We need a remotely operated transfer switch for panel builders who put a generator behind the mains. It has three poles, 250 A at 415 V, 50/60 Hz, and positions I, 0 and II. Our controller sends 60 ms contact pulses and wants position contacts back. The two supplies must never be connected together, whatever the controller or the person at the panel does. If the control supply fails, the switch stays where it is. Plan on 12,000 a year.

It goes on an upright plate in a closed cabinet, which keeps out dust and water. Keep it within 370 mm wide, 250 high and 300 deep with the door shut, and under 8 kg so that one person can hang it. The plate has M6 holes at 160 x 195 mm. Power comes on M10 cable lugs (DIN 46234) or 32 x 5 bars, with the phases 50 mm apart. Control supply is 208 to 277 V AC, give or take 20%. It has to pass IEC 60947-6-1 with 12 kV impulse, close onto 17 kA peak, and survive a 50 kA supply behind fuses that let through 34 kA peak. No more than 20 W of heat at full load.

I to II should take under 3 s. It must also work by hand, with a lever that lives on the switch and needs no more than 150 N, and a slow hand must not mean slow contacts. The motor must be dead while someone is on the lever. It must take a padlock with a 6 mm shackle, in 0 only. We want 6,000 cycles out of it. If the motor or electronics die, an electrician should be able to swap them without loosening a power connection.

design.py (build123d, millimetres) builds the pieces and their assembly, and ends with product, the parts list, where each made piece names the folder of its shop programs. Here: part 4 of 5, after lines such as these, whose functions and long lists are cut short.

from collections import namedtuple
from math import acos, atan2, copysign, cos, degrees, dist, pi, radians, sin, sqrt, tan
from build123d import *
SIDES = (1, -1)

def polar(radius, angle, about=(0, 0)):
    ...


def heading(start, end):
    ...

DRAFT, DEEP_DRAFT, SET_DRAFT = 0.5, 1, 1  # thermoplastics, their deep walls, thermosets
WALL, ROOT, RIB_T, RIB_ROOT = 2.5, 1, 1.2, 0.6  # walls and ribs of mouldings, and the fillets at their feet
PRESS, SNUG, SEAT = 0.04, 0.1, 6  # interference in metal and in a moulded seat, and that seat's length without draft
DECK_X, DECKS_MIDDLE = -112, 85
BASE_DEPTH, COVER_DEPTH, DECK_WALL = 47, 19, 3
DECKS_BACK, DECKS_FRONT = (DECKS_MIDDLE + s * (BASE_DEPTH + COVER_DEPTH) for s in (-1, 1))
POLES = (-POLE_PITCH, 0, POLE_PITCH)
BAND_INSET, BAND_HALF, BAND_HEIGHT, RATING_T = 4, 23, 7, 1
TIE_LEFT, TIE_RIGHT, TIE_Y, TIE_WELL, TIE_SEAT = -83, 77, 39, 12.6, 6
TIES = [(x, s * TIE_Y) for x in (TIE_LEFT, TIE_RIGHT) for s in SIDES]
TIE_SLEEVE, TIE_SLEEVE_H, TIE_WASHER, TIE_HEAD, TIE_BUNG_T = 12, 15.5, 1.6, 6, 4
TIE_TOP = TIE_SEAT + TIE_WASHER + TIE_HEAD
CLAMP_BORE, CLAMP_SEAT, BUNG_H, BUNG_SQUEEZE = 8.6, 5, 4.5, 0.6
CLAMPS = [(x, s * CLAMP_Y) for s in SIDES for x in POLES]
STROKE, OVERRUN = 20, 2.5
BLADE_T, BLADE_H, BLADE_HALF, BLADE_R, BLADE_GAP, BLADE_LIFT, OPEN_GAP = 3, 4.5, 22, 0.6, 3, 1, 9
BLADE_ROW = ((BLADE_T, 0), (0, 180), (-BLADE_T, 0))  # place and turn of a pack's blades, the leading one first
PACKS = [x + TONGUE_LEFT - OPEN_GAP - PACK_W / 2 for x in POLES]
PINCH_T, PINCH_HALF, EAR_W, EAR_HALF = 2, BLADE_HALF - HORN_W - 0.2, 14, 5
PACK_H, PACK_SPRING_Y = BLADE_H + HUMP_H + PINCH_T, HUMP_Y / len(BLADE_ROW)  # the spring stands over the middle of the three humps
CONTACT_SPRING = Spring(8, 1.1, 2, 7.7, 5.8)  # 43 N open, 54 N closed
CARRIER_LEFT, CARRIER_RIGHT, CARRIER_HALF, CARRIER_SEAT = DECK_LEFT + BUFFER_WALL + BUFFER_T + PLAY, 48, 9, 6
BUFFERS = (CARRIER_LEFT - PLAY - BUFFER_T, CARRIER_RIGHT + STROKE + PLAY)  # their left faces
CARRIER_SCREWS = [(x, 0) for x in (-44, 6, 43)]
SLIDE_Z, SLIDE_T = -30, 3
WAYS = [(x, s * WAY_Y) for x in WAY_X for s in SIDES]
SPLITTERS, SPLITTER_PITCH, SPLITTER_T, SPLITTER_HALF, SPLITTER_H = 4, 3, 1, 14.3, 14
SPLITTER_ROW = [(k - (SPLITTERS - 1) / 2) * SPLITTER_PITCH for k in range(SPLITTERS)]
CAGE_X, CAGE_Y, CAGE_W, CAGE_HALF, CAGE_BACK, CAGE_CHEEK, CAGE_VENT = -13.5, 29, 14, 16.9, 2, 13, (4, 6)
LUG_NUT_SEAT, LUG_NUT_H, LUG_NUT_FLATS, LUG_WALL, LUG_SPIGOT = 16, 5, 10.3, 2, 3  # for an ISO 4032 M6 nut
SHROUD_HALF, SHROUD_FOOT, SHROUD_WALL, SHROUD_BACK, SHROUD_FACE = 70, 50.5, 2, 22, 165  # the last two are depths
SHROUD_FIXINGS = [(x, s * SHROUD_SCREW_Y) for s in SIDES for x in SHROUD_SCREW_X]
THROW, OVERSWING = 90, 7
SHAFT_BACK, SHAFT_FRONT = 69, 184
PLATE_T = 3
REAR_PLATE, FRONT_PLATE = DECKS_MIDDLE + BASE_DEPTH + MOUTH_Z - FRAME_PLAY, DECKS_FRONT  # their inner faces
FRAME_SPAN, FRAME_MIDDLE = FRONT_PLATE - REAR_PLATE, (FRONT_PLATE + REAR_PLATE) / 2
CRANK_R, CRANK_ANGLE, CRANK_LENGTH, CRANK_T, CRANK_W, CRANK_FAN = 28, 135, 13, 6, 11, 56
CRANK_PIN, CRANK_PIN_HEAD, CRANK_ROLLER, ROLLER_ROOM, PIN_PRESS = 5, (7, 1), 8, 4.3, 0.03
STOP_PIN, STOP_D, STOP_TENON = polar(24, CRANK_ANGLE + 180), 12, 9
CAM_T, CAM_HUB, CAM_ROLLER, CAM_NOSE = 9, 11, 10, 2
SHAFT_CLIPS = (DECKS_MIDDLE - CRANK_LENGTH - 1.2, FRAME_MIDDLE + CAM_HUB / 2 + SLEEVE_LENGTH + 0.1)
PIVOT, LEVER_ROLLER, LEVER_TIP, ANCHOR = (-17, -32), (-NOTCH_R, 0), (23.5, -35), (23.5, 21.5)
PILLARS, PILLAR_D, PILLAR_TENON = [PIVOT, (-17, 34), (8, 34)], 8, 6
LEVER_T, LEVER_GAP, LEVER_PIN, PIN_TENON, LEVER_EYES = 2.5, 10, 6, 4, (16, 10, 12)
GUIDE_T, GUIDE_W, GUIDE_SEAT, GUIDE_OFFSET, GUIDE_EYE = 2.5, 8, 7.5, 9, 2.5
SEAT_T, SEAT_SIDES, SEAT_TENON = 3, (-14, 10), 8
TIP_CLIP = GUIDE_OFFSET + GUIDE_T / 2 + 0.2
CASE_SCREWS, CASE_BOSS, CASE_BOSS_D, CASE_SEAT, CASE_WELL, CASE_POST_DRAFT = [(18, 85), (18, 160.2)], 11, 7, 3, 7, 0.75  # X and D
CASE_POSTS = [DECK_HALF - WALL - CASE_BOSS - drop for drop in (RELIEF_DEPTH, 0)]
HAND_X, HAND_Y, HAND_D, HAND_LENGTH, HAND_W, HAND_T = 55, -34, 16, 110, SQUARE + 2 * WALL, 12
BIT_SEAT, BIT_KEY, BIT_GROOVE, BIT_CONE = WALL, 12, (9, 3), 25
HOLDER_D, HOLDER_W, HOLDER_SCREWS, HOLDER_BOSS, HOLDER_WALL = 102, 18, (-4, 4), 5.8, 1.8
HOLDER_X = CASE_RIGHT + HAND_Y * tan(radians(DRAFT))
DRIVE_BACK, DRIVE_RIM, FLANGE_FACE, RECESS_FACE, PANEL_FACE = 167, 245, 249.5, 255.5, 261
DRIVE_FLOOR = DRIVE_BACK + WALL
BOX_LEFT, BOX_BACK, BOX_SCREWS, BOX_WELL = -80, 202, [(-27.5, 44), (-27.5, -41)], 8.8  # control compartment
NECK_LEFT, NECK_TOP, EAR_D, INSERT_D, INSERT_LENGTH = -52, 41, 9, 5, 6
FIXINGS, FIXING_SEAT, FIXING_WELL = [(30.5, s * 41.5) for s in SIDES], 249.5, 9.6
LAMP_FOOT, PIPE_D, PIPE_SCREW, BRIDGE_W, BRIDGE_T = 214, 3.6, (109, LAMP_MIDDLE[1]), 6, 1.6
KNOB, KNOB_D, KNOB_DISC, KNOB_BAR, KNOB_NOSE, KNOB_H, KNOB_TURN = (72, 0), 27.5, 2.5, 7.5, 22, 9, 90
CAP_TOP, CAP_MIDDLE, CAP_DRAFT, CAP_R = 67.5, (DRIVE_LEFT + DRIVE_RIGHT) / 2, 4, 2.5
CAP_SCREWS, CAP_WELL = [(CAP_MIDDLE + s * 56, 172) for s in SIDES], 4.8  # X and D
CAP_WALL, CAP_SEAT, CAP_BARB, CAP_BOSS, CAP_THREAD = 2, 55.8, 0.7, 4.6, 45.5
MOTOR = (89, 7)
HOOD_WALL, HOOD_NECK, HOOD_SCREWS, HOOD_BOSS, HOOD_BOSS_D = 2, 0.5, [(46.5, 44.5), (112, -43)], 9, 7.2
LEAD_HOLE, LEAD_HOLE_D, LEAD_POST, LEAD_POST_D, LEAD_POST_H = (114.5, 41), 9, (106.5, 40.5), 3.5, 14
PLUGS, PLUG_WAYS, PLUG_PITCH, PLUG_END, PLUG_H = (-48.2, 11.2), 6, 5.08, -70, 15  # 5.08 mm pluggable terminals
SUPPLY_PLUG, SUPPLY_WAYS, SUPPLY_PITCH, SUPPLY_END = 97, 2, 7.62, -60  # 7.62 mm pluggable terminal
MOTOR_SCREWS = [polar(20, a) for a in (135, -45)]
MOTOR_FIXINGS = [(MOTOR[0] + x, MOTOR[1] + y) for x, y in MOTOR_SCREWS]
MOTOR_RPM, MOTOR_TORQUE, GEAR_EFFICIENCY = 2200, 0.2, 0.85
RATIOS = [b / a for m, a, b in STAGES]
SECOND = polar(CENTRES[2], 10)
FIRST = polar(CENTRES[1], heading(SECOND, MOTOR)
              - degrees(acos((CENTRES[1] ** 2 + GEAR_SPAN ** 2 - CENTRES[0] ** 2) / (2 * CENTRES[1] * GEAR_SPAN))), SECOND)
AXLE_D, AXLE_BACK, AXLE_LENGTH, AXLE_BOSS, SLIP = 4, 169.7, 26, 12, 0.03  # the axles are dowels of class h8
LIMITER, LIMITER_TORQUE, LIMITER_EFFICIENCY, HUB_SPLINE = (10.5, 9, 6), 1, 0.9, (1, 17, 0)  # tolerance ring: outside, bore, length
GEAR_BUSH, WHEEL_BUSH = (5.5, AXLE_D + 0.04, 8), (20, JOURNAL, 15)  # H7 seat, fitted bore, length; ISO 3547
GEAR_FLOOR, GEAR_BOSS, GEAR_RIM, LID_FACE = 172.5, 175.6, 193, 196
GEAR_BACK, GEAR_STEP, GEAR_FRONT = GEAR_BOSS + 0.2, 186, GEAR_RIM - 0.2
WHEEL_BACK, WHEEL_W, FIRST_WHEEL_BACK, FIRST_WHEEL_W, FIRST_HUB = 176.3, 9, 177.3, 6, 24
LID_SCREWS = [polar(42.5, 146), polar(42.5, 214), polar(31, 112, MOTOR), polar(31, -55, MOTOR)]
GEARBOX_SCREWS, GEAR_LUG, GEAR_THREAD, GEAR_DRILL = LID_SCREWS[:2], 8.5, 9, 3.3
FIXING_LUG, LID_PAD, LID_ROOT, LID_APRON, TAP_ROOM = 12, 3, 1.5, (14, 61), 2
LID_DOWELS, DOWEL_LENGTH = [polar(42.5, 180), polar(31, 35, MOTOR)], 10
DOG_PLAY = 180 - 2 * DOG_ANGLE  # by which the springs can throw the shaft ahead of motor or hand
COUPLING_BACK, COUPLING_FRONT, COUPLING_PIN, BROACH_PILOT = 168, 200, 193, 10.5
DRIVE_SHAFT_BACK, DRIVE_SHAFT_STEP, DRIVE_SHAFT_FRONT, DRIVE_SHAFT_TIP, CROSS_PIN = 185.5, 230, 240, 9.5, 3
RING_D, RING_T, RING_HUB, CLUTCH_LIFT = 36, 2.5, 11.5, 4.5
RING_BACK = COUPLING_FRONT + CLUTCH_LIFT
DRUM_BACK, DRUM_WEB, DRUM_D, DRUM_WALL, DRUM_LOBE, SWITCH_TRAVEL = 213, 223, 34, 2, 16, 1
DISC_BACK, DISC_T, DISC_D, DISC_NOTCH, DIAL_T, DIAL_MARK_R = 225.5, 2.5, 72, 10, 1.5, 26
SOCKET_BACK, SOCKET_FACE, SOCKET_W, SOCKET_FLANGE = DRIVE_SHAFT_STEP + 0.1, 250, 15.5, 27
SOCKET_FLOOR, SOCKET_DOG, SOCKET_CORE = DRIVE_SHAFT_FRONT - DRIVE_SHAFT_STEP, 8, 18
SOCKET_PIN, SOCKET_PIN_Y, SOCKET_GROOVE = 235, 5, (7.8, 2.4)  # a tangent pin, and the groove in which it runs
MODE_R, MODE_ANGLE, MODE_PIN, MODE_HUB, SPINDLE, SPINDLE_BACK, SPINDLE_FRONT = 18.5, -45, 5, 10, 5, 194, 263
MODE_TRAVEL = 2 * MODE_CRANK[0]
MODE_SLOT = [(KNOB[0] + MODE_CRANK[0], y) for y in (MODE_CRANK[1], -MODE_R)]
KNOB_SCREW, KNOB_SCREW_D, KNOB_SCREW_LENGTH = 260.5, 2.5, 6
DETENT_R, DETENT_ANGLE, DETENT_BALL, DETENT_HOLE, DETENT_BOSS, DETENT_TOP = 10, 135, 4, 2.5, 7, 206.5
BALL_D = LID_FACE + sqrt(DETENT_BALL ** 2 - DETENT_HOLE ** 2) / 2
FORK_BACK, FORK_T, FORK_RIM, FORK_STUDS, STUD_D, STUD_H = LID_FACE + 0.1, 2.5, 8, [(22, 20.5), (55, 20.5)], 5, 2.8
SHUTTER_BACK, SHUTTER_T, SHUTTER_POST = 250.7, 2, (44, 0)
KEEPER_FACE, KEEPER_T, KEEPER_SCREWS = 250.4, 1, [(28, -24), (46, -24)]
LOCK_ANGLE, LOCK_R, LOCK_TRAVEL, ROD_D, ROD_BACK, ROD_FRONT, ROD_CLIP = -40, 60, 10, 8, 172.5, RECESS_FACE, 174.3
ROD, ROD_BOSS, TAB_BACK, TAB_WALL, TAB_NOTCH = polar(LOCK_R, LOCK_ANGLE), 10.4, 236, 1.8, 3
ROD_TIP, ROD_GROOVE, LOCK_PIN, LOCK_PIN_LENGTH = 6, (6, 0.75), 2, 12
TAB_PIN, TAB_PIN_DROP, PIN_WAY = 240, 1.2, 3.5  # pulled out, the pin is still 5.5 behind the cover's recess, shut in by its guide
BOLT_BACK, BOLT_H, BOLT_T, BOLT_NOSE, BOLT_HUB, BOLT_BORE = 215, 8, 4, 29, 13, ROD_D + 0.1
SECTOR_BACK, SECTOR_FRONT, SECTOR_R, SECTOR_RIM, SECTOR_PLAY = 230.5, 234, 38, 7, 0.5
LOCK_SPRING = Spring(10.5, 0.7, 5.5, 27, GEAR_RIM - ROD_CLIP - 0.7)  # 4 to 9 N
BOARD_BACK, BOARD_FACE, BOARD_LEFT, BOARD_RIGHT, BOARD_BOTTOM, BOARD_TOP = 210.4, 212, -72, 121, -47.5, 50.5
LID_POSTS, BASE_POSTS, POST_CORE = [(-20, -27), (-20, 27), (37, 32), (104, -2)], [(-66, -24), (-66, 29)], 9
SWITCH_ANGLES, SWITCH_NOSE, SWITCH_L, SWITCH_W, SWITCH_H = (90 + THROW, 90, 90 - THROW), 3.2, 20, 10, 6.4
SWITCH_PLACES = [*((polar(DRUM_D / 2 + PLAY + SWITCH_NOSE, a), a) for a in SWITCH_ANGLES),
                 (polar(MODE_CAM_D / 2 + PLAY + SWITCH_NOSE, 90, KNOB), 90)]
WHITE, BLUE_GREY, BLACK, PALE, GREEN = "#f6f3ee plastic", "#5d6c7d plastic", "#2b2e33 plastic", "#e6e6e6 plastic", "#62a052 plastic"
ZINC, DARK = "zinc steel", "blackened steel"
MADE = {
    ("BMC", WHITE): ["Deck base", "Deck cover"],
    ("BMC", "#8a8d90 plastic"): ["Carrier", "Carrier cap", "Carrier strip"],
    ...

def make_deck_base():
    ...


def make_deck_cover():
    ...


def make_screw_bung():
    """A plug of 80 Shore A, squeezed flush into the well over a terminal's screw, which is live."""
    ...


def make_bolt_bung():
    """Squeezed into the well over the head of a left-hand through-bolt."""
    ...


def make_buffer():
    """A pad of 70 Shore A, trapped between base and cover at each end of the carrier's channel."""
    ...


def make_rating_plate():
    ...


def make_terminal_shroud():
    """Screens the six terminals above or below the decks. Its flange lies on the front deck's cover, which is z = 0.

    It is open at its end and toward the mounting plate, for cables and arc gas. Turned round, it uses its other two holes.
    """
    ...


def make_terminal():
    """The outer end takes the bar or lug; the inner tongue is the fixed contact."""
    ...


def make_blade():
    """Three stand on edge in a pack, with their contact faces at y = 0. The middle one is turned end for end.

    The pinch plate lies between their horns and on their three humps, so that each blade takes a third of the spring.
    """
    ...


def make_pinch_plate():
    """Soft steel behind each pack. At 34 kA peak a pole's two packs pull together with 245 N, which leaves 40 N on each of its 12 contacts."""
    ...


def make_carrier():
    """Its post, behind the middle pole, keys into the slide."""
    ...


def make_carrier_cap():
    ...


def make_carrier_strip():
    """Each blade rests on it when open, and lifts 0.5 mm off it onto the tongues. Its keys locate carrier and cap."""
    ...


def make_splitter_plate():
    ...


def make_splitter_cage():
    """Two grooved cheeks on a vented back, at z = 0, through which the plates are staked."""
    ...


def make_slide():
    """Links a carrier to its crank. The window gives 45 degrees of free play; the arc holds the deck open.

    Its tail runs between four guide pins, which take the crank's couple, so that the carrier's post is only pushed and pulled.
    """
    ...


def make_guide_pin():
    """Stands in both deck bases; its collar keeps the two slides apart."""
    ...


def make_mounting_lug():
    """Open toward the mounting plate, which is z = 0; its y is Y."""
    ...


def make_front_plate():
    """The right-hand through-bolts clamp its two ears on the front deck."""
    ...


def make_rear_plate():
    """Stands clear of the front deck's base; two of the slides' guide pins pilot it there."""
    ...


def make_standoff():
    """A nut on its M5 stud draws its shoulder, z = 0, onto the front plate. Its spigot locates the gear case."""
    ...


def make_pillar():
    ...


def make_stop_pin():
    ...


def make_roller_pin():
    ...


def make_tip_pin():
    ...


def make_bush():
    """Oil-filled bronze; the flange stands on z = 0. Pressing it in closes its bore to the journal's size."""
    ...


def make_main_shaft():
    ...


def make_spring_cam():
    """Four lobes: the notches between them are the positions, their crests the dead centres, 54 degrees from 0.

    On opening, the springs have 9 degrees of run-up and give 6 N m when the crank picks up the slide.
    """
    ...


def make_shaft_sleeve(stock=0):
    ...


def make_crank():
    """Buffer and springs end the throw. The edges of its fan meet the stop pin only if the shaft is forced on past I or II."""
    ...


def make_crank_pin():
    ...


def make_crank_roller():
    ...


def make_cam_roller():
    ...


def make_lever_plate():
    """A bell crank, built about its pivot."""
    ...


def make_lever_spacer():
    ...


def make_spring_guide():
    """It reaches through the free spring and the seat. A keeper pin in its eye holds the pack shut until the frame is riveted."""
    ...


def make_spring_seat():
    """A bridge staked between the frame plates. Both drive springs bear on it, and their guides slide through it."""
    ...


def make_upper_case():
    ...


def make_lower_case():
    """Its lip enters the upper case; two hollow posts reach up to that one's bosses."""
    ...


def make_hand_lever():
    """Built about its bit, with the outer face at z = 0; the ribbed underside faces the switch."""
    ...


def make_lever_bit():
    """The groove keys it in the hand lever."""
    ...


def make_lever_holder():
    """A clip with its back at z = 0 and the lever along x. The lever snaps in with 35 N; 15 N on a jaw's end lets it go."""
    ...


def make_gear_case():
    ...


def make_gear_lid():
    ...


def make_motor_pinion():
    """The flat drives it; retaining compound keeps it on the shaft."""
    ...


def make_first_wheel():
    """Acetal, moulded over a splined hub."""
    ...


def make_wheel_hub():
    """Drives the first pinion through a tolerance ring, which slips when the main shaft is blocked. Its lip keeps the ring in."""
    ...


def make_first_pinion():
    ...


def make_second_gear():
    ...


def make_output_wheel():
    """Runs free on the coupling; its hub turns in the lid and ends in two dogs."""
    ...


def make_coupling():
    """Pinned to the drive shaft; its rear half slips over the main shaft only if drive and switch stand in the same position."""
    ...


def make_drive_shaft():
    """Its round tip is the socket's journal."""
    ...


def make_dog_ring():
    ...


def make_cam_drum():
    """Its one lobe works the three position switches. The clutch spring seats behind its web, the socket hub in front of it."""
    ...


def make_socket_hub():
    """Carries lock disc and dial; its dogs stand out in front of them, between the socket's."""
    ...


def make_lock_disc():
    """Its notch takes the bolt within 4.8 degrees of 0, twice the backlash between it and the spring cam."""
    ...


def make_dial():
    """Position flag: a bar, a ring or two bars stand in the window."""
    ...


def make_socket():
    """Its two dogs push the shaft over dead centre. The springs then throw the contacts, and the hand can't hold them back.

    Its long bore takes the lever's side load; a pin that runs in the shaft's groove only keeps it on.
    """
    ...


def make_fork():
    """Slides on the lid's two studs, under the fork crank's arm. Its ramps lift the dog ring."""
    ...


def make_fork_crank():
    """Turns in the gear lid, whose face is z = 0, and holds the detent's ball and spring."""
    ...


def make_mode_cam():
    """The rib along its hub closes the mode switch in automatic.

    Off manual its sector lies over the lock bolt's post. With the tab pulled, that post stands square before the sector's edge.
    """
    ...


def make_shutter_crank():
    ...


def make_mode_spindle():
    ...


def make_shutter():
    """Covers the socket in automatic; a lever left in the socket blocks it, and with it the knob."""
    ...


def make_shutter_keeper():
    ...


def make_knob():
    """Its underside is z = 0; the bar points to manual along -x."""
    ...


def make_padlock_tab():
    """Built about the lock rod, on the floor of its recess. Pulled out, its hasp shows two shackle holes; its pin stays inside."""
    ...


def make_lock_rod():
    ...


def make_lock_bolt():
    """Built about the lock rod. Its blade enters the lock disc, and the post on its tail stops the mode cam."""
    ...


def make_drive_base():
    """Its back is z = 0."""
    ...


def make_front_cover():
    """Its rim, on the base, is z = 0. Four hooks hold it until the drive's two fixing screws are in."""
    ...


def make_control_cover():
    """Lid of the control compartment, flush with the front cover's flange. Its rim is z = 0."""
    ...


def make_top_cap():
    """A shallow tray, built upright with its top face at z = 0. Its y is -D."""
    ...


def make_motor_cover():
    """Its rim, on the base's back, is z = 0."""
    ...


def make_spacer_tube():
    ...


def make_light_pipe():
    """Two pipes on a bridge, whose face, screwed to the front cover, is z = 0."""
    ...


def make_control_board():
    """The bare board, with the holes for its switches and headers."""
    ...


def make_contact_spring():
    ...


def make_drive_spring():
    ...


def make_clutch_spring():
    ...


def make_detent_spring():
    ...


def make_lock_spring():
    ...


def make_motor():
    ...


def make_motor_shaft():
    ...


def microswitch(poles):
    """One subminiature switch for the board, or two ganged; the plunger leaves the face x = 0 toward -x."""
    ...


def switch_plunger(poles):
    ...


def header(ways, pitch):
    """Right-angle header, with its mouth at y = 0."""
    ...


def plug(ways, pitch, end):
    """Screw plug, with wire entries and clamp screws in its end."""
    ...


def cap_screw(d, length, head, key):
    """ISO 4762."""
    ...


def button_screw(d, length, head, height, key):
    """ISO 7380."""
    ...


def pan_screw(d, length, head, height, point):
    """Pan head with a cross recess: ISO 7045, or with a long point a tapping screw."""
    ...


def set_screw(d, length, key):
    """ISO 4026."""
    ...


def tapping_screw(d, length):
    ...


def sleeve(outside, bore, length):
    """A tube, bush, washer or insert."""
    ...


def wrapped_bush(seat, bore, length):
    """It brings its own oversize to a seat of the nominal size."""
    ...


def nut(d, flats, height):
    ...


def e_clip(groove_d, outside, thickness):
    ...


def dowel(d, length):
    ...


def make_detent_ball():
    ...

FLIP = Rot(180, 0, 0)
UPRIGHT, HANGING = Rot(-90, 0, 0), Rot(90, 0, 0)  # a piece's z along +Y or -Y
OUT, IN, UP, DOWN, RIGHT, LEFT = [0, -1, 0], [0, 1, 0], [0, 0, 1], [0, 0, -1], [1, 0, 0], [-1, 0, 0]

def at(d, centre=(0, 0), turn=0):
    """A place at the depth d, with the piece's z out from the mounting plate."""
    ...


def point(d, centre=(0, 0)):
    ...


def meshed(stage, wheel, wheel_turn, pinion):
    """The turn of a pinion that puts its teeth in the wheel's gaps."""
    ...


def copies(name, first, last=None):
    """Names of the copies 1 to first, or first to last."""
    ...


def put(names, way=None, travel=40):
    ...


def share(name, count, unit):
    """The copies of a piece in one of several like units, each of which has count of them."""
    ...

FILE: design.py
def deck_steps(deck):
    """How one deck is built; 0 is the front one, whose cover faces out."""
    cover_side = (OUT, IN)[deck]
    cages = range(6 * deck, 6 * deck + 6)
    plates, springs, count = share("Pinch plate", 6, deck), share("Contact spring", 6, deck), len(BLADE_ROW)
    upper, lower = ([share("Blade", 3 * count, 2 * deck + side)[k::count] for k in range(count)] for side in (0, 1))
    packs = [{"group": f"splitter pack {k + 1}", "steps": [
        put(f"Splitter cage-{k + 1}"),
        put(share("Splitter plate", SPLITTERS, k), (DOWN, UP, UP, DOWN)[k // 3], 20)]} for k in cages]
    carrier = {"group": f"carrier {deck + 1}", "steps": [
        put(share("Carrier", 1, deck)),
        *[put(names, cover_side) for names in (springs[3:], plates[3:], *lower, share("Carrier strip", 1, deck), *upper, plates[:3], springs[:3],
                                               share("Carrier cap", 1, deck), share("Carrier screw", 3, deck))]]}
    return [*packs, carrier, {"group": f"deck {deck + 1}", "steps": [
        put(share("Deck base", 1, deck)),
        put(share("Terminal", 6, deck) + share("Buffer", 2, deck), cover_side),
        put([f"@carrier {deck + 1}", *[f"@splitter pack {k + 1}" for k in cages]], cover_side),
        put(share("Deck cover", 1, deck), cover_side),
        put(share("Terminal screw", 6, deck), cover_side),
        put(share("Screw bung", 6, deck), cover_side)]}]


if __name__ == "__main__":
    # the front deck switches supply II, the rear one supply I
    DECKS = [at(DECKS_MIDDLE + BASE_DEPTH, (DECK_X, 0)), at(DECKS_MIDDLE - BASE_DEPTH, (DECK_X, 0)) * FLIP]
    BOTH = (Location(), FLIP)
    TERMINALS = [deck * Pos(x, 0) * side for deck in DECKS for side in BOTH for x in POLES]
    CAGES = [place * Pos(CAGE_X, CAGE_Y) * HANGING for place in TERMINALS]
    PACK_PLACES = [deck * Pos(x, 0) * side * Pos(0, 0, BLADE_GAP / 2) for deck in DECKS for side in BOTH for x in PACKS]
    PACK_SPRING = Pos(0, PACK_SPRING_Y, PACK_H)
    BOLTS = [(DECK_X + x, y) for x, y in TIES]
    MIDDLE = [at(DECKS_MIDDLE) * side for side in BOTH]
    CRANKS = [side * Rot(0, 0, CRANK_ANGLE) for side in MIDDLE]
    GUIDES = [FRAME_MIDDLE + s * GUIDE_OFFSET for s in SIDES]
    SPRING_FOOT, SPRING_HEAD = (LEVER_TIP[0], LEVER_TIP[1] + GUIDE_SEAT), (ANCHOR[0], ANCHOR[1] - SEAT_T / 2)
    SECOND_TURN = meshed(2, (0, 0), 0, SECOND)
    FIRST_TURN = meshed(1, SECOND, SECOND_TURN, FIRST)
    MOTOR_TURN = meshed(0, FIRST, FIRST_TURN, MOTOR)
    SWITCHES = [at(BOARD_FACE, centre, turn) for centre, turn in SWITCH_PLACES]
    LOCK_PINS = [at(BOLT_BACK + BOLT_H / 2, ROD) * Rot(0, 90, 0), at(TAB_PIN, (ROD[0], ROD[1] - TAB_PIN_DROP)) * UPRIGHT]
    PRESSED = (0, SWITCH_TRAVEL, 0, 0)
    HOLDER = at(HOLDER_D, (HOLDER_X, HAND_Y), -DRAFT)
    HAND = HOLDER * Pos(HAND_X - HOLDER_X, 0, HAND_D - HOLDER_D) * Rot(0, -90, 0)

    deck_base, deck_cover, terminal, blade = make_deck_base(), make_deck_cover(), make_terminal(), make_blade()
    carrier, carrier_cap, carrier_strip, slide = make_carrier(), make_carrier_cap(), make_carrier_strip(), make_slide()
    splitter_cage, splitter_plate, contact_spring = make_splitter_cage(), make_splitter_plate(), make_contact_spring()
    lug, pillar, bush, shaft_sleeve = make_mounting_lug(), make_pillar(), make_bush(), make_shaft_sleeve()
    crank, crank_pin, crank_roller = make_crank(), make_crank_pin(), make_crank_roller()
    lever_plate, lever_spacer, spring_guide, drive_spring = make_lever_plate(), make_lever_spacer(), make_spring_guide(), make_drive_spring()
    spacer_tube, position_switch, position_plunger = make_spacer_tube(), microswitch(2), switch_plunger(2)
    control_header, control_plug = header(PLUG_WAYS, PLUG_PITCH), plug(PLUG_WAYS, PLUG_PITCH, PLUG_END)
    terminal_screw, carrier_screw, case_screw = tapping_screw(4.2, 16), tapping_screw(2.9, 16), tapping_screw(3.5, 13)
    short_screw, post_screw, top_screw = tapping_screw(2.9, 8), tapping_screw(2.9, 9.5), tapping_screw(2.2, 9.5)
    gear_screw, motor_screw, board_screw = pan_screw(4, 10, 8, 3.1, 0.48), pan_screw(4, 8, 8, 3.1, 0.48), pan_screw(3, 6, 5.6, 2.4, 0.36)
    left_bolt, right_bolt, fixing_screw = cap_screw(6, 130, 10, 5), cap_screw(6, 150, 10, 5), cap_screw(4, 90, 7, 3)
    cover_screw, lug_nut, knob_screw = button_screw(4, 8, 7.6, 2.2, 2.5), nut(6, 10, 5.2), set_screw(KNOB_SCREW_D, KNOB_SCREW_LENGTH, 1.3)
    insert, standoff, standoff_nut = sleeve(INSERT_D, 4, -INSERT_LENGTH), make_standoff(), nut(5, 8, 4.7)
    washer_3, washer_4, washer_6 = sleeve(7, 3.2, 0.5), sleeve(9, 4.3, 0.8), sleeve(12, 6.4, TIE_WASHER)
    small_clip, shaft_clip, lock_pin = e_clip(5, 11, 0.7), e_clip(9, 18.5, 1.1), dowel(LOCK_PIN + PRESS, LOCK_PIN_LENGTH)
    axle, lid_dowel, gear_bush = dowel(AXLE_D, AXLE_LENGTH), dowel(AXLE_D, DOWEL_LENGTH), wrapped_bush(*GEAR_BUSH)
    guide_pin, buffer, pinch_plate = make_guide_pin(), make_buffer(), make_pinch_plate()
    screw_bung, bolt_bung, terminal_shroud = make_screw_bung(), make_bolt_bung(), make_terminal_shroud()

    assembly = Compound(children=[
        *[deck * deck_base for deck in DECKS],  # Deck base
        *[deck * deck_cover for deck in DECKS],  # Deck cover
        DECKS[0] * Pos(0, 0, COVER_DEPTH + BAND_HEIGHT) * make_rating_plate(),  # Rating plate-1
        *[at(DECKS_FRONT, (DECK_X, 0), turn) * terminal_shroud for turn in (0, 180)],  # Terminal shroud
        *[at(DECKS_FRONT + SHROUD_WALL, (DECK_X + x, y)) * post_screw for x, y in SHROUD_FIXINGS],  # Shroud screw
        *[place * terminal for place in TERMINALS],  # Terminal
        *[deck * Pos(x, y, CLAMP_SEAT) * terminal_screw for deck in DECKS for x, y in CLAMPS],  # Terminal screw
        *[deck * Pos(x, y, COVER_DEPTH - BUNG_H) * screw_bung for deck in DECKS for x, y in CLAMPS],  # Screw bung
        *[deck * Pos(x, 0) * Rot(0, 90, 0) * buffer for deck in DECKS for x in BUFFERS],  # Buffer
        *[place * splitter_cage for place in CAGES],  # Splitter cage
        *[place * Pos(x, 0) * Location(Plane.YZ) * splitter_plate for place in CAGES for x in SPLITTER_ROW],  # Splitter plate
        *[deck * carrier for deck in DECKS],  # Carrier
        *[deck * carrier_strip for deck in DECKS],  # Carrier strip
        *[deck * carrier_cap for deck in DECKS],  # Carrier cap
        *[deck * Pos(x, y, CARRIER_SEAT) * carrier_screw for deck in DECKS for x, y in CARRIER_SCREWS],  # Carrier screw
        *[place * Pos(x, 0) * Rot(0, 0, turn) * Location(Plane.YZ) * blade for place in PACK_PLACES for x, turn in BLADE_ROW],  # Blade
        *[place * Pos(0, 0, PACK_H - PINCH_T) * pinch_plate for place in PACK_PLACES],  # Pinch plate
        *[place * PACK_SPRING * contact_spring for place in PACK_PLACES],  # Contact spring
        *[side * Pos(0, 0, BASE_DEPTH + SLIDE_Z - SLIDE_T) * slide for side in MIDDLE],  # Slide
        *[at(DECKS_MIDDLE, (DECK_X + x, y)) * guide_pin for x, y in WAYS],  # Guide pin
        *[at(0, (x, 0), 0 if y > 0 else 180) * lug for x, y in BOLTS],  # Mounting lug
        *[at(LUG_NUT_SEAT, bolt) * FLIP * lug_nut for bolt in BOLTS],  # Lug nut

        *[at(DECKS_FRONT - COVER_DEPTH + TIE_SEAT, bolt) * washer_6 for bolt in BOLTS[:2]],  # Bolt washer
        *[at(DECKS_FRONT - COVER_DEPTH + TIE_SEAT + TIE_WASHER, bolt) * left_bolt for bolt in BOLTS[:2]],  # Left bolt
        *[at(DECKS_FRONT - COVER_DEPTH + TIE_TOP, bolt) * bolt_bung for bolt in BOLTS[:2]],  # Bolt bung
        *[at(FRONT_PLATE + PLATE_T, bolt) * right_bolt for bolt in BOLTS[2:]],  # Right bolt

        at(FRONT_PLATE) * make_front_plate(),  # Front plate-1
        at(REAR_PLATE - PLATE_T) * make_rear_plate(),  # Rear plate-1
        *[at(REAR_PLATE, place) * pillar for place in PILLARS],  # Pillar
        at(REAR_PLATE - PLATE_T, STOP_PIN) * make_stop_pin(),  # Stop pin-1
        *[at(FRONT_PLATE + PLATE_T, place, 90) * standoff for place in FIXINGS],  # Standoff
        *[at(FRONT_PLATE, place) * FLIP * standoff_nut for place in FIXINGS],  # Standoff nut
        *[place * bush for place in (at(FRONT_PLATE) * FLIP, at(REAR_PLATE), at(GEAR_FLOOR))],  # Bush
        at(SHAFT_BACK) * make_main_shaft(),  # Main shaft-1
        at(FRAME_MIDDLE) * make_spring_cam(),  # Spring cam-1
        *[at(FRAME_MIDDLE) * side * Pos(0, 0, CAM_HUB / 2) * shaft_sleeve for side in BOTH],  # Shaft sleeve
        *[place * crank for place in CRANKS],  # Crank
        *[place * Pos(CRANK_R, 0, CRANK_LENGTH) * crank_pin for place in CRANKS],  # Crank pin
        *[place * Pos(CRANK_R, 0, CRANK_LENGTH + ROLLER_ROOM / 2) * crank_roller for place in CRANKS],  # Crank roller
        *[at(d) * shaft_clip for d in SHAFT_CLIPS],  # Shaft clip
        *[at(FRAME_MIDDLE + d, PIVOT) * lever_plate for d in (LEVER_GAP / 2, -LEVER_GAP / 2 - LEVER_T)],  # Lever plate
        *[at(FRAME_MIDDLE, PIVOT) * side * Pos(0, 0, LEVER_GAP / 2 + LEVER_T + 0.1) * lever_spacer for side in BOTH],  # Lever spacer
        at(FRAME_MIDDLE, LEVER_ROLLER) * make_roller_pin(),  # Roller pin-1
        at(FRAME_MIDDLE, LEVER_ROLLER) * make_cam_roller(),  # Cam roller-1
        at(FRAME_MIDDLE, LEVER_TIP) * make_tip_pin(),  # Tip pin-1
        *[at(FRAME_MIDDLE, LEVER_TIP, 90) * side * Pos(0, 0, TIP_CLIP) * small_clip for side in BOTH],  # Small clip
        *[at(d, LEVER_TIP) * spring_guide for d in GUIDES],  # Spring guide
        *[at(d, SPRING_FOOT) * UPRIGHT * drive_spring for d in GUIDES],  # Drive spring
        at(FRAME_MIDDLE, ANCHOR) * UPRIGHT * make_spring_seat(),  # Spring seat-1
        at(0) * UPRIGHT * make_upper_case(),  # Upper case-1
        at(0) * UPRIGHT * make_lower_case(),  # Lower case-1
        *[at(d, (x, top - CASE_SEAT)) * HANGING * case_screw for (x, d), top in zip(CASE_SCREWS, CASE_POSTS)],  # Case screw
        HOLDER * Rot(0, 90, 0) * make_lever_holder(),  # Lever holder-1
        *[HOLDER * Pos(-WALL, 0, z) * Rot(0, -90, 0) * post_screw for z in HOLDER_SCREWS],  # Holder screw
        HAND * make_hand_lever(),  # Hand lever-1
        HAND * Pos(0, 0, BIT_SEAT) * make_lever_bit(),  # Lever bit-1

        at(DRIVE_FLOOR) * make_gear_case(),  # Gear case-1
        at(GEAR_RIM) * make_gear_lid(),  # Gear lid-1
        *[at(LID_FACE, place) * gear_screw for place in LID_SCREWS],  # Lid screw
        *[at(DRIVE_BACK, place) * FLIP * gear_screw for place in GEARBOX_SCREWS],  # Gearbox screw
        *[at(LID_FACE - DOWEL_LENGTH, place) * lid_dowel for place in LID_DOWELS],  # Lid dowel
        at(DRIVE_FLOOR, MOTOR) * make_motor(),  # Motor-1
        at(DRIVE_FLOOR, MOTOR, MOTOR_TURN) * make_motor_shaft(),  # Motor shaft-1
        *[at(GEAR_FLOOR, place) * motor_screw for place in MOTOR_FIXINGS],  # Motor screw
        at(WHEEL_BACK, MOTOR, MOTOR_TURN) * make_motor_pinion(),  # Motor pinion-1
        at(FIRST_WHEEL_BACK, FIRST, FIRST_TURN) * make_first_wheel(),  # First wheel-1
        at(FIRST_WHEEL_BACK, FIRST, FIRST_TURN) * make_wheel_hub(),  # Wheel hub-1
        at(FIRST_WHEEL_BACK, FIRST) * sleeve(LIMITER[0] + PRESS, LIMITER[1] - PRESS, LIMITER[2]),  # Tolerance ring-1
        at(GEAR_BACK, FIRST, FIRST_TURN) * make_first_pinion(),  # First pinion-1
        at(GEAR_BACK, SECOND, SECOND_TURN) * make_second_gear(),  # Second gear-1
        at(WHEEL_BACK) * make_output_wheel(),  # Output wheel-1
        *[at(AXLE_BACK, place) * axle for place in (FIRST, SECOND)],  # Gear axle
        *[at(d, place) * gear_bush for place in (FIRST, SECOND) for d in (GEAR_BACK, GEAR_FRONT - GEAR_BUSH[2])],  # Gear bush
        at(WHEEL_BACK) * wrapped_bush(*WHEEL_BUSH),  # Wheel bush-1
        at(COUPLING_BACK) * make_coupling(),  # Coupling-1
        at(DRIVE_SHAFT_BACK) * make_drive_shaft(),  # Drive shaft-1
        at(COUPLING_PIN, (0, -8)) * UPRIGHT * dowel(CROSS_PIN + PRESS, 16),  # Cross pin-1
        at(RING_BACK) * make_dog_ring(),  # Dog ring-1
        at(RING_BACK + RING_T) * make_clutch_spring(),  # Clutch spring-1
        at(DRUM_BACK) * make_cam_drum(),  # Cam drum-1
        at(DRUM_WEB) * make_socket_hub(),  # Socket hub-1
        at(DISC_BACK) * make_lock_disc(),  # Lock disc-1
        at(DISC_BACK + DISC_T) * make_dial(),  # Dial-1
        at(SOCKET_BACK) * make_socket(),  # Socket-1
        at(SOCKET_PIN, (-LOCK_PIN_LENGTH / 2, SOCKET_PIN_Y)) * Rot(0, 90, 0) * lock_pin,  # Socket pin-1

        at(FORK_BACK) * make_fork(),  # Fork-1
        *[at(LID_FACE + STUD_H, place) * washer_3 for place in FORK_STUDS],  # Fork washer
        *[at(LID_FACE + STUD_H + 0.5, place) * board_screw for place in FORK_STUDS],  # Fork screw
        at(LID_FACE, KNOB) * make_fork_crank(),  # Fork crank-1
        at(DRUM_BACK, KNOB) * make_mode_cam(),  # Mode cam-1
        at(SECTOR_FRONT, KNOB) * make_shutter_crank(),  # Shutter crank-1
        at(SPINDLE_BACK, KNOB) * make_mode_spindle(),  # Mode spindle-1
        at(BALL_D, polar(DETENT_R, DETENT_ANGLE, KNOB)) * make_detent_ball(),  # Detent ball-1
        at(BALL_D + DETENT_BALL / 2, polar(DETENT_R, DETENT_ANGLE, KNOB)) * make_detent_spring(),  # Detent spring-1
        at(RECESS_FACE + 0.2, KNOB) * make_knob(),  # Knob-1
        at(KNOB_SCREW, (KNOB[0], (SPINDLE - SNUG) / 2 - KNOB_SCREW_LENGTH)) * HANGING * knob_screw,  # Knob screw-1
        at(SHUTTER_BACK) * make_shutter(),  # Shutter-1
        at(KEEPER_FACE - KEEPER_T) * make_shutter_keeper(),  # Shutter keeper-1
        *[at(KEEPER_FACE - KEEPER_T, place) * FLIP * short_screw for place in KEEPER_SCREWS],  # Keeper screw
        at(ROD_BACK, ROD) * make_lock_rod(),  # Lock rod-1
        at(BOLT_BACK, ROD) * make_lock_bolt(),  # Lock bolt-1
        at(GEAR_RIM - LOCK_SPRING.fitted, ROD) * make_lock_spring(),  # Lock spring-1
        at(ROD_CLIP, ROD, 90) * e_clip(6, 12, 0.7),  # Rod clip-1
        *[place * Pos(0, 0, -LOCK_PIN_LENGTH / 2) * lock_pin for place in LOCK_PINS],  # Lock pin
        at(RECESS_FACE, ROD) * make_padlock_tab(),  # Padlock tab-1

        at(BOARD_BACK) * make_control_board(),  # Control board-1
        *[at(BOARD_FACE, place) * board_screw for place in LID_POSTS],  # Board screw
        *[at(BOARD_FACE, place) * post_screw for place in BASE_POSTS],  # Post screw
        *[place * position_switch for place in SWITCHES[:-1]],  # Microswitch
        *[place * Pos(x, 0) * position_plunger for place, x in zip(SWITCHES[:-1], PRESSED)],  # Switch plunger
        SWITCHES[-1] * microswitch(1),  # Mode switch-1
        SWITCHES[-1] * switch_plunger(1),  # Mode switch plunger-1
        *[at(BOARD_FACE, (x, BOARD_BOTTOM)) * control_header for x in PLUGS],  # Control header
        *[at(BOARD_FACE, (x, BOARD_BOTTOM)) * control_plug for x in PLUGS],  # Control plug
        at(BOARD_FACE, (SUPPLY_PLUG, BOARD_BOTTOM)) * header(SUPPLY_WAYS, SUPPLY_PITCH),  # Supply header-1
        at(BOARD_FACE, (SUPPLY_PLUG, BOARD_BOTTOM)) * plug(SUPPLY_WAYS, SUPPLY_PITCH, SUPPLY_END),  # Supply plug-1
        at(FLANGE_FACE) * make_light_pipe(),  # Light pipe-1
        at(FLANGE_FACE - BRIDGE_T, PIPE_SCREW) * FLIP * short_screw,  # Pipe screw-1

        at(DRIVE_BACK) * make_drive_base(),  # Drive base-1
        at(DRIVE_RIM) * make_front_cover(),  # Front cover-1
        at(DRIVE_RIM) * make_control_cover(),  # Control cover-1
        at(0, (0, CAP_TOP)) * UPRIGHT * make_top_cap(),  # Top cap-1
        at(DRIVE_BACK) * make_motor_cover(),  # Motor cover-1
        *[at(DRIVE_RIM, place) * insert for place in BOX_SCREWS],  # Insert
        *[at(FLANGE_FACE - WALL, place) * cover_screw for place in BOX_SCREWS],  # Cover screw
        *[at(d, (x, CAP_SEAT)) * UPRIGHT * top_screw for x, d in CAP_SCREWS],  # Cap screw
        *[at(DRIVE_BACK - WALL, place) * FLIP * case_screw for place in HOOD_SCREWS],  # Motor cover screw
        *[at(LID_FACE + LID_PAD, place) * spacer_tube for place in FIXINGS],  # Spacer tube
        *[at(FIXING_SEAT, place) * washer_4 for place in FIXINGS],  # Fixing washer
        *[at(FIXING_SEAT + 0.8, place) * fixing_screw for place in FIXINGS],  # Fixing screw
    ])

    STANDARD = {
        "Terminal screw": "TAPPING 4.2x16", "Carrier screw": "TAPPING 2.9x16", "Shroud screw": "TAPPING 2.9x9.5",  # thread-cutting, with a fluted point
        "Case screw": "TAPPING 3.5x13", "Motor cover screw": "TAPPING 3.5x13", "Holder screw": "TAPPING 2.9x9.5",
        "Post screw": "TAPPING 2.9x9.5", "Keeper screw": "TAPPING 2.9x8", "Cap screw": "TAPPING 2.2x9.5",
        "Left bolt": "ISO4762 M6x130", "Right bolt": "ISO4762 M6x150", "Fixing screw": "ISO4762 M4x90", "Cover screw": "ISO7380 M4x8",
        "Lid screw": "ISO7045 M4x10", "Gearbox screw": "ISO7045 M4x10", "Motor screw": "ISO7045 M4x8",
        "Board screw": "ISO7045 M3x6", "Fork screw": "ISO7045 M3x6", "Lug nut": "ISO4032 M6",
        "Bolt washer": "ISO7089 M6", "Fixing washer": "ISO7089 M4", "Fork washer": "ISO7089 M3",
        "Standoff nut": "ISO4032 M5", "Insert": "INSERT M4x6", "Shaft clip": "DIN6799 9", "Small clip": "DIN6799 5",
        "Pipe screw": "TAPPING 2.9x8", "Gear axle": "ISO2338 4x26", "Lid dowel": "ISO2338 4x10", "Detent ball": "BALL 4",
        "Rod clip": "DIN6799 6", "Knob screw": "ISO4026 M2.5x6",
    }
    FINISHES = dict.fromkeys(("Fixing screw", "Fixing washer", "Cover screw", "Cap screw"), DARK)
    MOTOR_UNIT = "permanent-magnet DC motor 207 V 46 W 2200 rpm, double-insulated for 600 V crest, 60 x 108"
    SWITCH_UNIT = "double-pole subminiature microswitch 250 V 5 A, 4 kV between poles, board pins"
    MODE_UNIT = "subminiature microswitch 250 V 5 A, board pins"
    UNITS = {
        "Motor": {"bought": MOTOR_UNIT, "finish": ZINC, "material": "steel", "grams": 1080,
                  "threads": [{"male": False, "d": 4, "pitch": 0.7, "from": [x, y, 0], "to": [x, y, -8]} for x, y in MOTOR_SCREWS]},
        "Motor shaft": {"bought": MOTOR_UNIT, "finish": "steel", "material": "steel", "grams": 18},
        "Gear bush": {"bought": "wrapped bronze bush ISO 3547, 4 x 5.5 x 8", "finish": "bronze", "material": "phosphor bronze", "grams": 0.8},
        "Wheel bush": {"bought": "wrapped bronze bush ISO 3547, 18 x 20 x 15", "finish": "bronze", "material": "phosphor bronze", "grams": 8},
        "Cross pin": {"bought": "coiled spring pin ISO 8750, 3 x 16", "finish": DARK, "material": "spring steel", "grams": 0.6},
        **{name: {"bought": "coiled spring pin ISO 8750, 2 x 12", "finish": DARK, "material": "spring steel", "grams": 0.2}
           for name in ("Lock pin", "Socket pin")},
        "Tolerance ring": {"bought": "torque-limiting tolerance ring 9 x 10.5 x 6, slips at 1 N m", "finish": "steel",
                           "material": "spring steel", "grams": 0.4},
        "Microswitch": {"bought": SWITCH_UNIT, "finish": "black plastic", "material": "PBT-GF30 V0", "grams": 4},
        "Switch plunger": {"bought": SWITCH_UNIT, "finish": "red plastic", "material": "acetal (POM)", "grams": 0.3},
        "Mode switch": {"bought": MODE_UNIT, "finish": "black plastic", "material": "PBT-GF30 V0", "grams": 2},
        "Mode switch plunger": {"bought": MODE_UNIT, "finish": "red plastic", "material": "acetal (POM)", "grams": 0.1},
        "Control header": {"bought": "pluggable terminal header 5.08, 6-way, coded, 320 V 12 A", "finish": GREEN, "material": "PA6 V0", "grams": 3},
        "Control plug": {"bought": "pluggable terminal plug 5.08, 6-way, coded, 320 V 12 A", "finish": GREEN, "material": "PA6 V0", "grams": 16},
        "Supply header": {"bought": "pluggable terminal header 7.62, 2-way, 630 V 12 A", "finish": GREEN, "material": "PA6 V0", "grams": 1},
        "Supply plug": {"bought": "pluggable terminal plug 7.62, 2-way, 630 V 12 A", "finish": GREEN, "material": "PA6 V0", "grams": 3},
    }

    SUPPLIES = ("II", "I")
    SENSES = dict(zip(("switch I", "switch 0", "switch II", "mode switch"), copies("Switch plunger", 3) + ["Mode switch plunger-1"]))
    HEADER_COPIES = copies("Control header", 2) + ["Supply header-1"]
    DETENT = polar(DETENT_R, DETENT_ANGLE, KNOB)
    PACK_BODIES = [(f"blade pack {k + 1}", f"carrier {SUPPLIES[k // 6]}", k + 1, place) for k, place in enumerate(PACK_PLACES)]
    GEAR_RATIO = RATIOS[0] * RATIOS[1] * RATIOS[2]
    SHAFT_TORQUE = int(MOTOR_TORQUE * GEAR_RATIO * GEAR_EFFICIENCY)
    SLIP_TORQUE = int(LIMITER_TORQUE * RATIOS[1] * RATIOS[2] * LIMITER_EFFICIENCY)
    LEAD_ANGLE = heading(MOTOR, LEAD_HOLE)

    def hinge(name, d, centre=(0, 0), on="frame", **more):
        return {"name": name, "type": "hinge", "on": on, "moves": name, "at": point(d, centre), "axis": OUT, **more}

    def slider(name, place, way, limits, on="frame", **more):
        return {"name": name, "type": "slide", "on": on, "moves": name, "at": list(place), "axis": list(way), "range": limits, **more}

    def spring(copy, first, start, second, end):
        return {"copy": copy, "from": [first, list(start)], "to": [second, list(end)]}

    product = {
        "name": "Remotely operated transfer switch, three poles, 250 A",
        "yearly": 12000,
        "pieces": {
            **{name: {"folder": name.lower().replace(" ", "_"), "material": material, "finish": finish}
               | ({"set": True} if name in ("Pillar", "Spring seat", "Stop pin", "Roller pin", "Splitter plate") else {})
               for (material, finish), names in MADE.items() for name in names},
            **{name: {"bought": size, "finish": FINISHES.get(name, ZINC)} for name, size in STANDARD.items()},
            **UNITS,
        },
        "bodies": {
            "frame": [],
            "main shaft": ["Main shaft-1", "Spring cam-1", "Coupling-1", "Drive shaft-1", "Cam drum-1", "Lock disc-1", "Dial-1", "Cross pin-1",
                           "Socket hub-1", *[c for name in ("Shaft sleeve", "Crank", "Crank pin", "Crank roller", "Shaft clip")
                                             for c in copies(name, 2)]],
            "socket": ["Socket-1", "Socket pin-1"],
            **{f"carrier {supply}": [c for name, count in (("Carrier", 1), ("Carrier strip", 1), ("Carrier cap", 1), ("Carrier screw", 3),
                                                           ("Contact spring", 6), ("Slide", 1)) for c in share(name, count, deck)]
               for deck, supply in enumerate(SUPPLIES)},
            **{body: [*share("Blade", len(BLADE_ROW), n - 1), f"Pinch plate-{n}"] for body, _, n, _ in PACK_BODIES},
            "spring lever": [*copies("Lever plate", 2), "Roller pin-1", "Cam roller-1", "Tip pin-1", *copies("Small clip", 2)],
            "spring guides": copies("Spring guide", 2) + copies("Drive spring", 2),
            "output wheel": ["Output wheel-1", "Wheel bush-1"],
            "second gear": ["Second gear-1", *share("Gear bush", 2, 1)],
            "first gear": ["First wheel-1", "Wheel hub-1", "Tolerance ring-1", "First pinion-1", *share("Gear bush", 2, 0)],
            "rotor": ["Motor shaft-1", "Motor pinion-1"],
            "clutch": ["Dog ring-1", "Clutch spring-1"],
            "mode knob": ["Knob-1", "Knob screw-1", "Mode spindle-1", "Fork crank-1", "Mode cam-1", "Shutter crank-1", "Detent spring-1"],
            "detent": ["Detent ball-1"],
            "fork": ["Fork-1"],
            "shutter": ["Shutter-1"],
            "padlock": ["Padlock tab-1", "Lock rod-1", "Lock bolt-1", "Rod clip-1", *copies("Lock pin", 2)],
            **{name: [plunger] for name, plunger in SENSES.items()},
        },
        "joins": [
            ["Rating plate-1", "Deck cover-1", "glue"],
            *[[name, f"Deck cover-{deck + 1}", "press"] for deck in (0, 1) for name in share("Screw bung", 6, deck)],
            *[[name, "Deck cover-1", "press"] for name in copies("Bolt bung", 2)],
            *[[f"Splitter plate-{k + 1}", f"Splitter cage-{k // SPLITTERS + 1}", "stake"] for k in range(SPLITTERS * len(CAGES))],
            *[[name, plate, "stake"] for name in copies("Pillar", 3) + ["Spring seat-1"] for plate in ("Front plate-1", "Rear plate-1")],
            ["Stop pin-1", "Rear plate-1", "stake"],
            *[["Roller pin-1", name, "stake"] for name in copies("Lever plate", 2)],
            ["Bush-1", "Front plate-1", "press"], ["Bush-2", "Rear plate-1", "press"],
            *[[f"Crank pin-{k}", f"Crank-{k}", "press"] for k in (1, 2)],
            ["Hand lever-1", "Lever bit-1", "overmould"],
            ["Hand lever-1", "Lever holder-1", "snap"],
            *[[name, "Gear case-1", "press"] for name in ("Bush-3", *copies("Gear axle", 2), *copies("Lid dowel", 2))],
            *[[name, gear, "press"] for k, gear in enumerate(("First pinion-1", "Second gear-1")) for name in share("Gear bush", 2, k)],
            ["Wheel bush-1", "Output wheel-1", "press"],
            ["Motor pinion-1", "Motor shaft-1", "glue"],
            ["First wheel-1", "Wheel hub-1", "overmould"],
            *[["Tolerance ring-1", name, "press"] for name in ("Wheel hub-1", "First pinion-1")],
            *[[name, "Drive shaft-1", "press"] for name in ("Cross pin-1", "Cam drum-1")],
            ["Cross pin-1", "Coupling-1", "press"], ["Socket pin-1", "Socket-1", "press"],
            *[[name, "Mode spindle-1", "press"] for name in ("Fork crank-1", "Shutter crank-1", "Knob-1")],
            *[[f"Lock pin-{k}", name, "press"] for k, held in ((1, "Lock bolt-1"), (2, "Padlock tab-1")) for name in (held, "Lock rod-1")],
            # the inserts are knurled and melted in
            *[[name, "Front cover-1", "press"] for name in copies("Insert", 2)],
            *[[name, "Control board-1", "solder"] for name in (*copies("Microswitch", 3), "Mode switch-1", *HEADER_COPIES)],
            # a plug is held by its latch and spring contacts, and pulls out by hand
            *[[f"{kind} plug-{k}", f"{kind} header-{k}", "press"] for kind, k in (("Control", 1), ("Control", 2), ("Supply", 1))],
            *[[name, "Drive base-1", "snap"] for name in ("Front cover-1", "Top cap-1")],
        ],
        "joints": [
            # +90 closes supply I, -90 supply II; on manual the hand lever turns it, with the gears at rest
            hinge("main shaft", FRAME_MIDDLE, range=[-THROW - OVERSWING, THROW + OVERSWING], after={"mode knob": -KNOB_TURN}),
            hinge("socket", SOCKET_BACK + SOCKET_FLOOR / 2, on="main shaft", range=[-DOG_PLAY / 2, DOG_PLAY / 2]),
            *[slider(f"carrier {supply}", deck.position, RIGHT, [-OVERRUN, STROKE + OVERRUN]) for supply, deck in zip(SUPPLIES, DECKS)],
            *[slider(body, place.position, place.z_axis.direction, [0, BLADE_LIFT], on) for body, on, _, place in PACK_BODIES],
            hinge("spring lever", FRAME_MIDDLE, PIVOT, range=[-1, 11]),
            slider("spring guides", point(FRAME_MIDDLE, ANCHOR), UP, [-1, 8]),
            hinge("output wheel", GEAR_RIM),
            hinge("second gear", GEAR_STEP, SECOND),
            hinge("first gear", GEAR_STEP, FIRST),
            hinge("rotor", DRIVE_FLOOR, MOTOR),
            hinge("mode knob", RECESS_FACE, KNOB, range=[-KNOB_TURN, 0], holds_by=["Detent ball-1", "Gear lid-1"]),
            slider("detent", point(BALL_D, DETENT), OUT, [0, 0.6], "mode knob"),
            slider("fork", point(FORK_BACK + FORK_T / 2, FORK_STUDS[1]), LEFT, [0, MODE_TRAVEL]),
            slider("shutter", point(SHUTTER_BACK + SHUTTER_T / 2, SHUTTER_POST), LEFT, [0, MODE_TRAVEL]),
            slider("clutch", point(RING_BACK), IN, [0, CLUTCH_LIFT], "main shaft"),
            slider("padlock", point(BOLT_BACK, ROD), OUT, [0, LOCK_TRAVEL]),  # mode cam and lock disc free it only on manual and at 0
            *[slider(name, (place * Pos(0, 0, SWITCH_H / 2)).position, place.x_axis.direction, [-x, SWITCH_TRAVEL + 0.5 - x])
              for name, place, x in zip(SENSES, SWITCHES, PRESSED)],
        ],
        "stops": [
            *[{"joint": "main shaft", "at": s * (THROW + OVERSWING), "between": ["Crank-1", "Stop pin-1"]} for s in SIDES],
            *[{"joint": "socket", "at": s * DOG_PLAY / 2, "between": ["Socket-1", "Socket hub-1"]} for s in SIDES],
            *[{"joint": "mode knob", "at": end, "between": ["Fork-1", "Gear lid-1"]} for end in (0, -KNOB_TURN)],
            {"joint": "padlock", "at": 0, "between": ["Padlock tab-1", "Front cover-1"]},
            {"joint": "padlock", "at": LOCK_TRAVEL, "between": ["Lock bolt-1", "Front cover-1"]},
        ],
        "bends": [[pad, f"{name}-{deck + 1}"] for deck in (0, 1) for pad in share("Buffer", 2, deck)
                  for name in ("Carrier", "Carrier strip", "Carrier cap")],
        "loops": [
            *[{"between": [body, "mode knob"], "type": "slot", "along": UP, "at": point(d, MODE_SLOT[0]), "axis": OUT}
              for body, d in (("fork", FORK_BACK + FORK_T / 2), ("shutter", SHUTTER_BACK + SHUTTER_T / 2))],
        ],
        "couples": [
            # the dog clutch: open on manual; in automatic its 70 degrees of play let the springs throw the shaft ahead
            {"follows": "output wheel", "drive": "main shaft", "ratio": 1, "between": ["Output wheel-1", "Dog ring-1"]},
            {"follows": "second gear", "drive": "output wheel", "ratio": -RATIOS[2], "between": ["Second gear-1", "Output wheel-1"]},
            {"follows": "first gear", "drive": "second gear", "ratio": -RATIOS[1], "between": ["First pinion-1", "Second gear-1"]},
            {"follows": "rotor", "drive": "first gear", "ratio": -RATIOS[0], "between": ["Motor pinion-1", "First wheel-1"]},
        ],
        "followers": [
            {"joint": "clutch", "between": ["Dog ring-1", "Fork-1"], "toward": 1},
            {"joint": "spring lever", "between": ["Cam roller-1", "Spring cam-1"], "toward": -1},
            {"joint": "spring guides", "between": ["Spring guide-1", "Tip pin-1"], "toward": -1},
            *[{"joint": f"carrier {supply}", "between": [f"Slide-{k + 1}", f"Crank roller-{k + 1}"], "pushed": True}
              for k, supply in enumerate(SUPPLIES)],
            *[{"joint": body, "between": [share("Blade", len(BLADE_ROW), n - 1)[0], f"Terminal-{n}"], "toward": -1}
              for body, _, n, _ in PACK_BODIES],
            {"joint": "detent", "between": ["Detent ball-1", "Gear lid-1"], "toward": -1},
            *[{"joint": name, "between": [plunger, cam], "toward": -1}
              for (name, plunger), cam in zip(SENSES.items(), ["Cam drum-1"] * 3 + ["Mode cam-1"])],
        ],
        "springs": [
            *[spring(f"Contact spring-{n}", body, (place * PACK_SPRING).position,
                     on, (place * PACK_SPRING * Pos(0, 0, CONTACT_SPRING.fitted)).position) for body, on, n, place in PACK_BODIES],
            *[spring(f"Drive spring-{k + 1}", "spring guides", point(d, SPRING_FOOT), "frame", point(d, SPRING_HEAD))
              for k, d in enumerate(GUIDES)],
            spring("Clutch spring-1", "clutch", point(RING_BACK + RING_T), "main shaft", point(DRUM_WEB - WALL)),
            spring("Detent spring-1", "detent", point(BALL_D + DETENT_BALL / 2, DETENT), "mode knob", point(DETENT_TOP, DETENT)),
            spring("Lock spring-1", "padlock", point(GEAR_RIM - LOCK_SPRING.fitted, ROD), "frame", point(GEAR_RIM, ROD)),
        ],
        # the springs ask 10 N m; the peak is where the tolerance ring slips
        "drives": [{"joint": "main shaft", "by": ["Motor-1", "Motor shaft-1"], "rated": SHAFT_TORQUE,
                    "peak": SLIP_TORQUE, "speed": int(6 * MOTOR_RPM / GEAR_RATIO), "brake": False}],
        "tools": [],  # it carries no work or tool
